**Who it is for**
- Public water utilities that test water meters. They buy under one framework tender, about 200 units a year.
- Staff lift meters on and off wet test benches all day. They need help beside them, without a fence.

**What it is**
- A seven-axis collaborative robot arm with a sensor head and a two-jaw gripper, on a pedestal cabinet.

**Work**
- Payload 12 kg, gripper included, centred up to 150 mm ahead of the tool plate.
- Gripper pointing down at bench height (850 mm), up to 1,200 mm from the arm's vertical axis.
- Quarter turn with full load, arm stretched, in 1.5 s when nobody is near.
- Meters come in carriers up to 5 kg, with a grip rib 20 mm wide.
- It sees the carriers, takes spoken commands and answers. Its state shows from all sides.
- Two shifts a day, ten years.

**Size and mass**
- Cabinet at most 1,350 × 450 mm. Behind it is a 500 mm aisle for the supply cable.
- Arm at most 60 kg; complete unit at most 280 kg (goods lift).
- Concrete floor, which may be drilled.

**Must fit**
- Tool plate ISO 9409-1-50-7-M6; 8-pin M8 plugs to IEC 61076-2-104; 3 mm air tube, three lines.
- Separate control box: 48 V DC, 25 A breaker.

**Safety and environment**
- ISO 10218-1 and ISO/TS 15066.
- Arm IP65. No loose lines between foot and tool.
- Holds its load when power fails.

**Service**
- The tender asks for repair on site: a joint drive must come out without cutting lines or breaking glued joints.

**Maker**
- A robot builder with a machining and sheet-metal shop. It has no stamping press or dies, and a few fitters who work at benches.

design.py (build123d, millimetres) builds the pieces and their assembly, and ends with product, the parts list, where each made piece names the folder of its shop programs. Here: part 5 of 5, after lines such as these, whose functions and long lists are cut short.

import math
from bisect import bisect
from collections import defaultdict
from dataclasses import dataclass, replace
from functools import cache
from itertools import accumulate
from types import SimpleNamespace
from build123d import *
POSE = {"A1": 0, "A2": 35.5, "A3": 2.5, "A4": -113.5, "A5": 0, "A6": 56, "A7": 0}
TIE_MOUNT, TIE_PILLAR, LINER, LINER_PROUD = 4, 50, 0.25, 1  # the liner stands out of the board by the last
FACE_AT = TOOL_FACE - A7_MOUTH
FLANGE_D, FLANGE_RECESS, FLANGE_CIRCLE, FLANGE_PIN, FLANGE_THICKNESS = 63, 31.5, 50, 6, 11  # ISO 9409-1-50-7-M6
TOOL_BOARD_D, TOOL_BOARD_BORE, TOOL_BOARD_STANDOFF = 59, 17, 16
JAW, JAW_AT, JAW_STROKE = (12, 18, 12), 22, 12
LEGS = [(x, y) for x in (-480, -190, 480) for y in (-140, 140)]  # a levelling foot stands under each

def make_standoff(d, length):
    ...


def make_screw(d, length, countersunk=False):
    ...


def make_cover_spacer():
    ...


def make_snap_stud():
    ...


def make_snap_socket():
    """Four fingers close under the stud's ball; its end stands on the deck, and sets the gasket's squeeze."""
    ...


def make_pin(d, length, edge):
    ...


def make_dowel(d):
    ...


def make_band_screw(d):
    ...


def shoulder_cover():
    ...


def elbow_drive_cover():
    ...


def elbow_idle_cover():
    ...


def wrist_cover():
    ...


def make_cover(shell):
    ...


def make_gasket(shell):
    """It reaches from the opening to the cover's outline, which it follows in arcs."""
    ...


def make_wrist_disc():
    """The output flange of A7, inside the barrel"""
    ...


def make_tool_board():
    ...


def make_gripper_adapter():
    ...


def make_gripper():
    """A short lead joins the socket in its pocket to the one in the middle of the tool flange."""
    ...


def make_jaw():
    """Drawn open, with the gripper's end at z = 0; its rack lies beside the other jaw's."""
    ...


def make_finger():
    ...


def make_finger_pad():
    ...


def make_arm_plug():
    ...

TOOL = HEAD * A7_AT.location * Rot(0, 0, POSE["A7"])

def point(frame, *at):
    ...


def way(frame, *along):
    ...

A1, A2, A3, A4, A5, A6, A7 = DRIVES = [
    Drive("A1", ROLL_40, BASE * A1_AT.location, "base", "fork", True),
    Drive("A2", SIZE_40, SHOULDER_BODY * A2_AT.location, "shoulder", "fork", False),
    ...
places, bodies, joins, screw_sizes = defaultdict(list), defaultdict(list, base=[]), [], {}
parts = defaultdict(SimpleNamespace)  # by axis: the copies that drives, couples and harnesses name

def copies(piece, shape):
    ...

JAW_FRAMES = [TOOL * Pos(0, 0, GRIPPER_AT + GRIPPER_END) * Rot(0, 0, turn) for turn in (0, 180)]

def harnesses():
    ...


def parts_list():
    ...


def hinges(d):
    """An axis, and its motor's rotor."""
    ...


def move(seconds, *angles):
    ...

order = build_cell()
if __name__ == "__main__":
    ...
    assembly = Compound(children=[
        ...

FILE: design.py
        *copies("Band screw M3", make_band_screw(3)),  # Band screw M3
        *copies("Wrist disc", make_wrist_disc()),  # Wrist disc
        *copies("Standoff M2.5x16", make_standoff(2.5, TOOL_BOARD_STANDOFF)),  # Standoff M2.5x16
        *copies("Standoff M3x50", make_standoff(3, TIE_PILLAR)),  # Standoff M3x50
        *copies("Standoff M2.5x50", make_standoff(2.5, TIE_PILLAR)),  # Standoff M2.5x50
        *copies("Tool board", make_tool_board()),  # Tool board
        *copies("Tool dowel", make_pin(FLANGE_PIN, 20, 0.6)),  # Tool dowel
        *copies("Gripper adapter", make_gripper_adapter()),  # Gripper adapter
        *copies("Gripper", make_gripper()),  # Gripper
        *copies("Jaw", make_jaw()),  # Jaw
        *copies("Finger", make_finger()),  # Finger
        *copies("Finger pad", make_finger_pad()),  # Finger pad
        *copies("Hood screw", make_screw(3, 10)),  # Hood screw
        *copies("Shoulder gasket", make_gasket(shoulder_cover())),  # Shoulder gasket
        *copies("Cover spacer", make_cover_spacer()),  # Cover spacer
        *copies("Shoulder cover", make_cover(shoulder_cover())),  # Shoulder cover
        *copies("Elbow drive gasket", make_gasket(elbow_drive_cover())),  # Elbow drive gasket
        *copies("Elbow drive cover", make_cover(elbow_drive_cover())),  # Elbow drive cover
        *copies("Elbow idle gasket", make_gasket(elbow_idle_cover())),  # Elbow idle gasket
        *copies("Elbow idle cover", make_cover(elbow_idle_cover())),  # Elbow idle cover
        *copies("Wrist gasket", make_gasket(wrist_cover())),  # Wrist gasket
        *copies("Wrist cover", make_cover(wrist_cover())),  # Wrist cover
        *copies("Snap stud", make_snap_stud()),  # Snap stud
        *copies("Snap socket", make_snap_socket()),  # Snap socket
        *copies("Arm plug", make_arm_plug()),  # Arm plug
        *copies("Dowel 3x8", make_dowel(3)),  # Dowel 3x8
        *copies("Dowel 4x10", make_dowel(4)),  # Dowel 4x10
        *copies("Dowel 5x12", make_dowel(5)),  # Dowel 5x12
        *copies("Dowel 6x14", make_dowel(6)),  # Dowel 6x14
        *copies("Screw M2.5x6", make_screw(2.5, 6)),  # Screw M2.5x6
        *copies("Screw M2.5x10", make_screw(2.5, 10)),  # Screw M2.5x10
        *copies("Screw M3x5", make_screw(3, 5)),  # Screw M3x5
        *copies("Screw M3x6", make_screw(3, 6)),  # Screw M3x6
        *copies("Screw M3x8", make_screw(3, 8)),  # Screw M3x8
        *copies("Screw M3x10", make_screw(3, 10)),  # Screw M3x10
        *copies("Screw M3x12", make_screw(3, 12)),  # Screw M3x12
        *copies("Screw M3x14", make_screw(3, 14)),  # Screw M3x14
        *copies("Screw M3x16", make_screw(3, 16)),  # Screw M3x16
        *copies("Screw M3x20", make_screw(3, 20)),  # Screw M3x20
        *copies("Screw M3x40", make_screw(3, 40)),  # Screw M3x40
        *copies("Screw M4x10", make_screw(4, 10)),  # Screw M4x10
        *copies("Screw M4x12", make_screw(4, 12)),  # Screw M4x12
        *copies("Screw M4x14", make_screw(4, 14)),  # Screw M4x14
        *copies("Screw M4x16", make_screw(4, 16)),  # Screw M4x16
        *copies("Screw M4x20", make_screw(4, 20)),  # Screw M4x20
        *copies("Screw M4x30", make_screw(4, 30)),  # Screw M4x30
        *copies("Screw M4x35", make_screw(4, 35)),  # Screw M4x35
        *copies("Screw M4x55", make_screw(4, 55)),  # Screw M4x55
        *copies("Screw M5x14", make_screw(5, 14)),  # Screw M5x14
        *copies("Screw M5x16", make_screw(5, 16)),  # Screw M5x16
        *copies("Screw M5x25", make_screw(5, 25)),  # Screw M5x25
        *copies("Screw M6x12", make_screw(6, 12)),  # Screw M6x12
        *copies("Screw M6x14", make_screw(6, 14)),  # Screw M6x14
        *copies("Screw M6x16", make_screw(6, 16)),  # Screw M6x16
        *copies("Screw M6x20", make_screw(6, 20)),  # Screw M6x20
        *copies("Screw M6x25", make_screw(6, 25)),  # Screw M6x25
        *copies("Screw M6x70", make_screw(6, 70)),  # Screw M6x70
        *copies("Screw M8x16", make_screw(8, 16)),  # Screw M8x16
        *copies("Screw M8x20", make_screw(8, 20)),  # Screw M8x20
        *copies("Screw M10x16", make_screw(10, 16)),  # Screw M10x16
        *copies("Screw M10x40", make_screw(10, 40)),  # Screw M10x40
        *copies("Screw M12x30", make_screw(12, 30)),  # Screw M12x30
    ])

    product = {
        "name": "Seven-axis collaborative arm on a pedestal cabinet",
        "yearly": 200,
        "pieces": parts_list(),
        "bodies": dict(bodies),
        "joins": joins,
        "joints": [*(hinge for d in DRIVES for hinge in hinges(d)),
                   *({"name": f"jaw {k}", "type": "slide", "on": "tool", "moves": f"jaw {k}", "at": point(frame, JAW_AT, 0, -9),
                      "axis": way(frame, -1, 0, 0), "range": [0, JAW_STROKE]} for k, frame in enumerate(JAW_FRAMES, 1))],
        "stops": [{"joint": "jaw 1", "at": 0, "between": ["Jaw-1", "Gripper-1"]},
                  {"joint": "jaw 1", "at": JAW_STROKE, "between": ["Finger pad-1", "Finger pad-2"]}],
        "couples": [*({"follows": d.rotor, "drive": d.name, "ratio": -d.size.gear[1], "between": [parts[d.name].cam, parts[d.name].cup], "unit": True} for d in DRIVES),
                    {"follows": "jaw 2", "drive": "jaw 1", "ratio": 1, "between": ["Jaw-2", "Jaw-1"], "unit": True}],
        "drives": [*({"joint": d.name, "by": [parts[d.name].stator, parts[d.name].rotor], "brake": True,
                      **dict(zip(("rated", "peak", "speed"), d.size.rating))} for d in DRIVES),
                   {"joint": "jaw 1", "by": ["Gripper-1", "Jaw-1"], "rated": 140, "peak": 190, "speed": 50, "brake": True}],
        "tools": [{"on": "Tool flange-1", "at": point(TOOL, 0, 0, FACE_AT), "payload_kg": 12}],
        # Supply. Four rails come from the control box by the arm cable and the base socket, and go from board to board:
        #   +48V, for the bridges: 12.5 A in a usual cycle, breaker 25 A, contacts 26 A; behind the 12 A fuse on the board of A4, contacts 12 A.
        #     The controller plans its moves within these currents, so not all axes have full torque at full speed at once.
        #   LOGIC, 48 V, 1.2 A, fuse 2 A, always on: each drive board makes 5 V and 3.3 V of it, and the tool board 24 V, 0.6 A for the gripper.
        #   GATES, 48 V, 0.3 A, fuse 1 A: feeds the gate drivers.
        #   BRAKES, 48 V, 1.4 A, fuse 2 A: feeds the brake coils, each by a fuse of 0.5 A, and enables the gate drivers.
        # Each motor: its board's bridge, by three leads to J3. Each brake: its board's switch, by J4. Each light: J5 or J6. EtherCAT: J7 and J8.
        # Both encoders of a joint are read by chips under its board, the outputs of A1 to A4 by two. Camera, microphones and loudspeaker are fed by J6 of A7.
        # The pendant's stop button, or a safety-rated travel limit, drops a two-channel safety relay, which opens GATES, BRAKES and the contactor of +48V. Either channel alone
        # takes the torque away, and a motor that runs on feeds neither, so the brakes close by their springs.
        # Mains, fuses, relay and the braking resistor, on the arm's side of the contactor, are in the control box, which is left out.
        "harnesses": harnesses(),
        "order": order,
        "show": [move(1.6, 0, -45, 0, -90, 0, 45, 90), move(0.7, 0, -70, 0, -85, 0, 25, 90), {"move": {"jaw 1": 9}, "seconds": 0.3},
                 move(0.8, -30, -25, -20, -95, 25, 60, 0), move(1.0, -90, -42, 0, -98, 0, 40, -90), {"move": {"jaw 1": 0}, "seconds": 0.3},
                 move(1.5, *POSE.values())],
        "stands": False,  # the six floor anchors belong to the site
        "mounted": [f"Levelling foot-{k + 1}" for k in range(len(LEGS))],
        "spec": {"grams": 53000 + 1200 + 185000, "volts": 48, "watts": 600, "ip": 65, "mates": [["Tool flange-1", "PCD 50"], ["Base-1", "PCD 220"]]},
    }
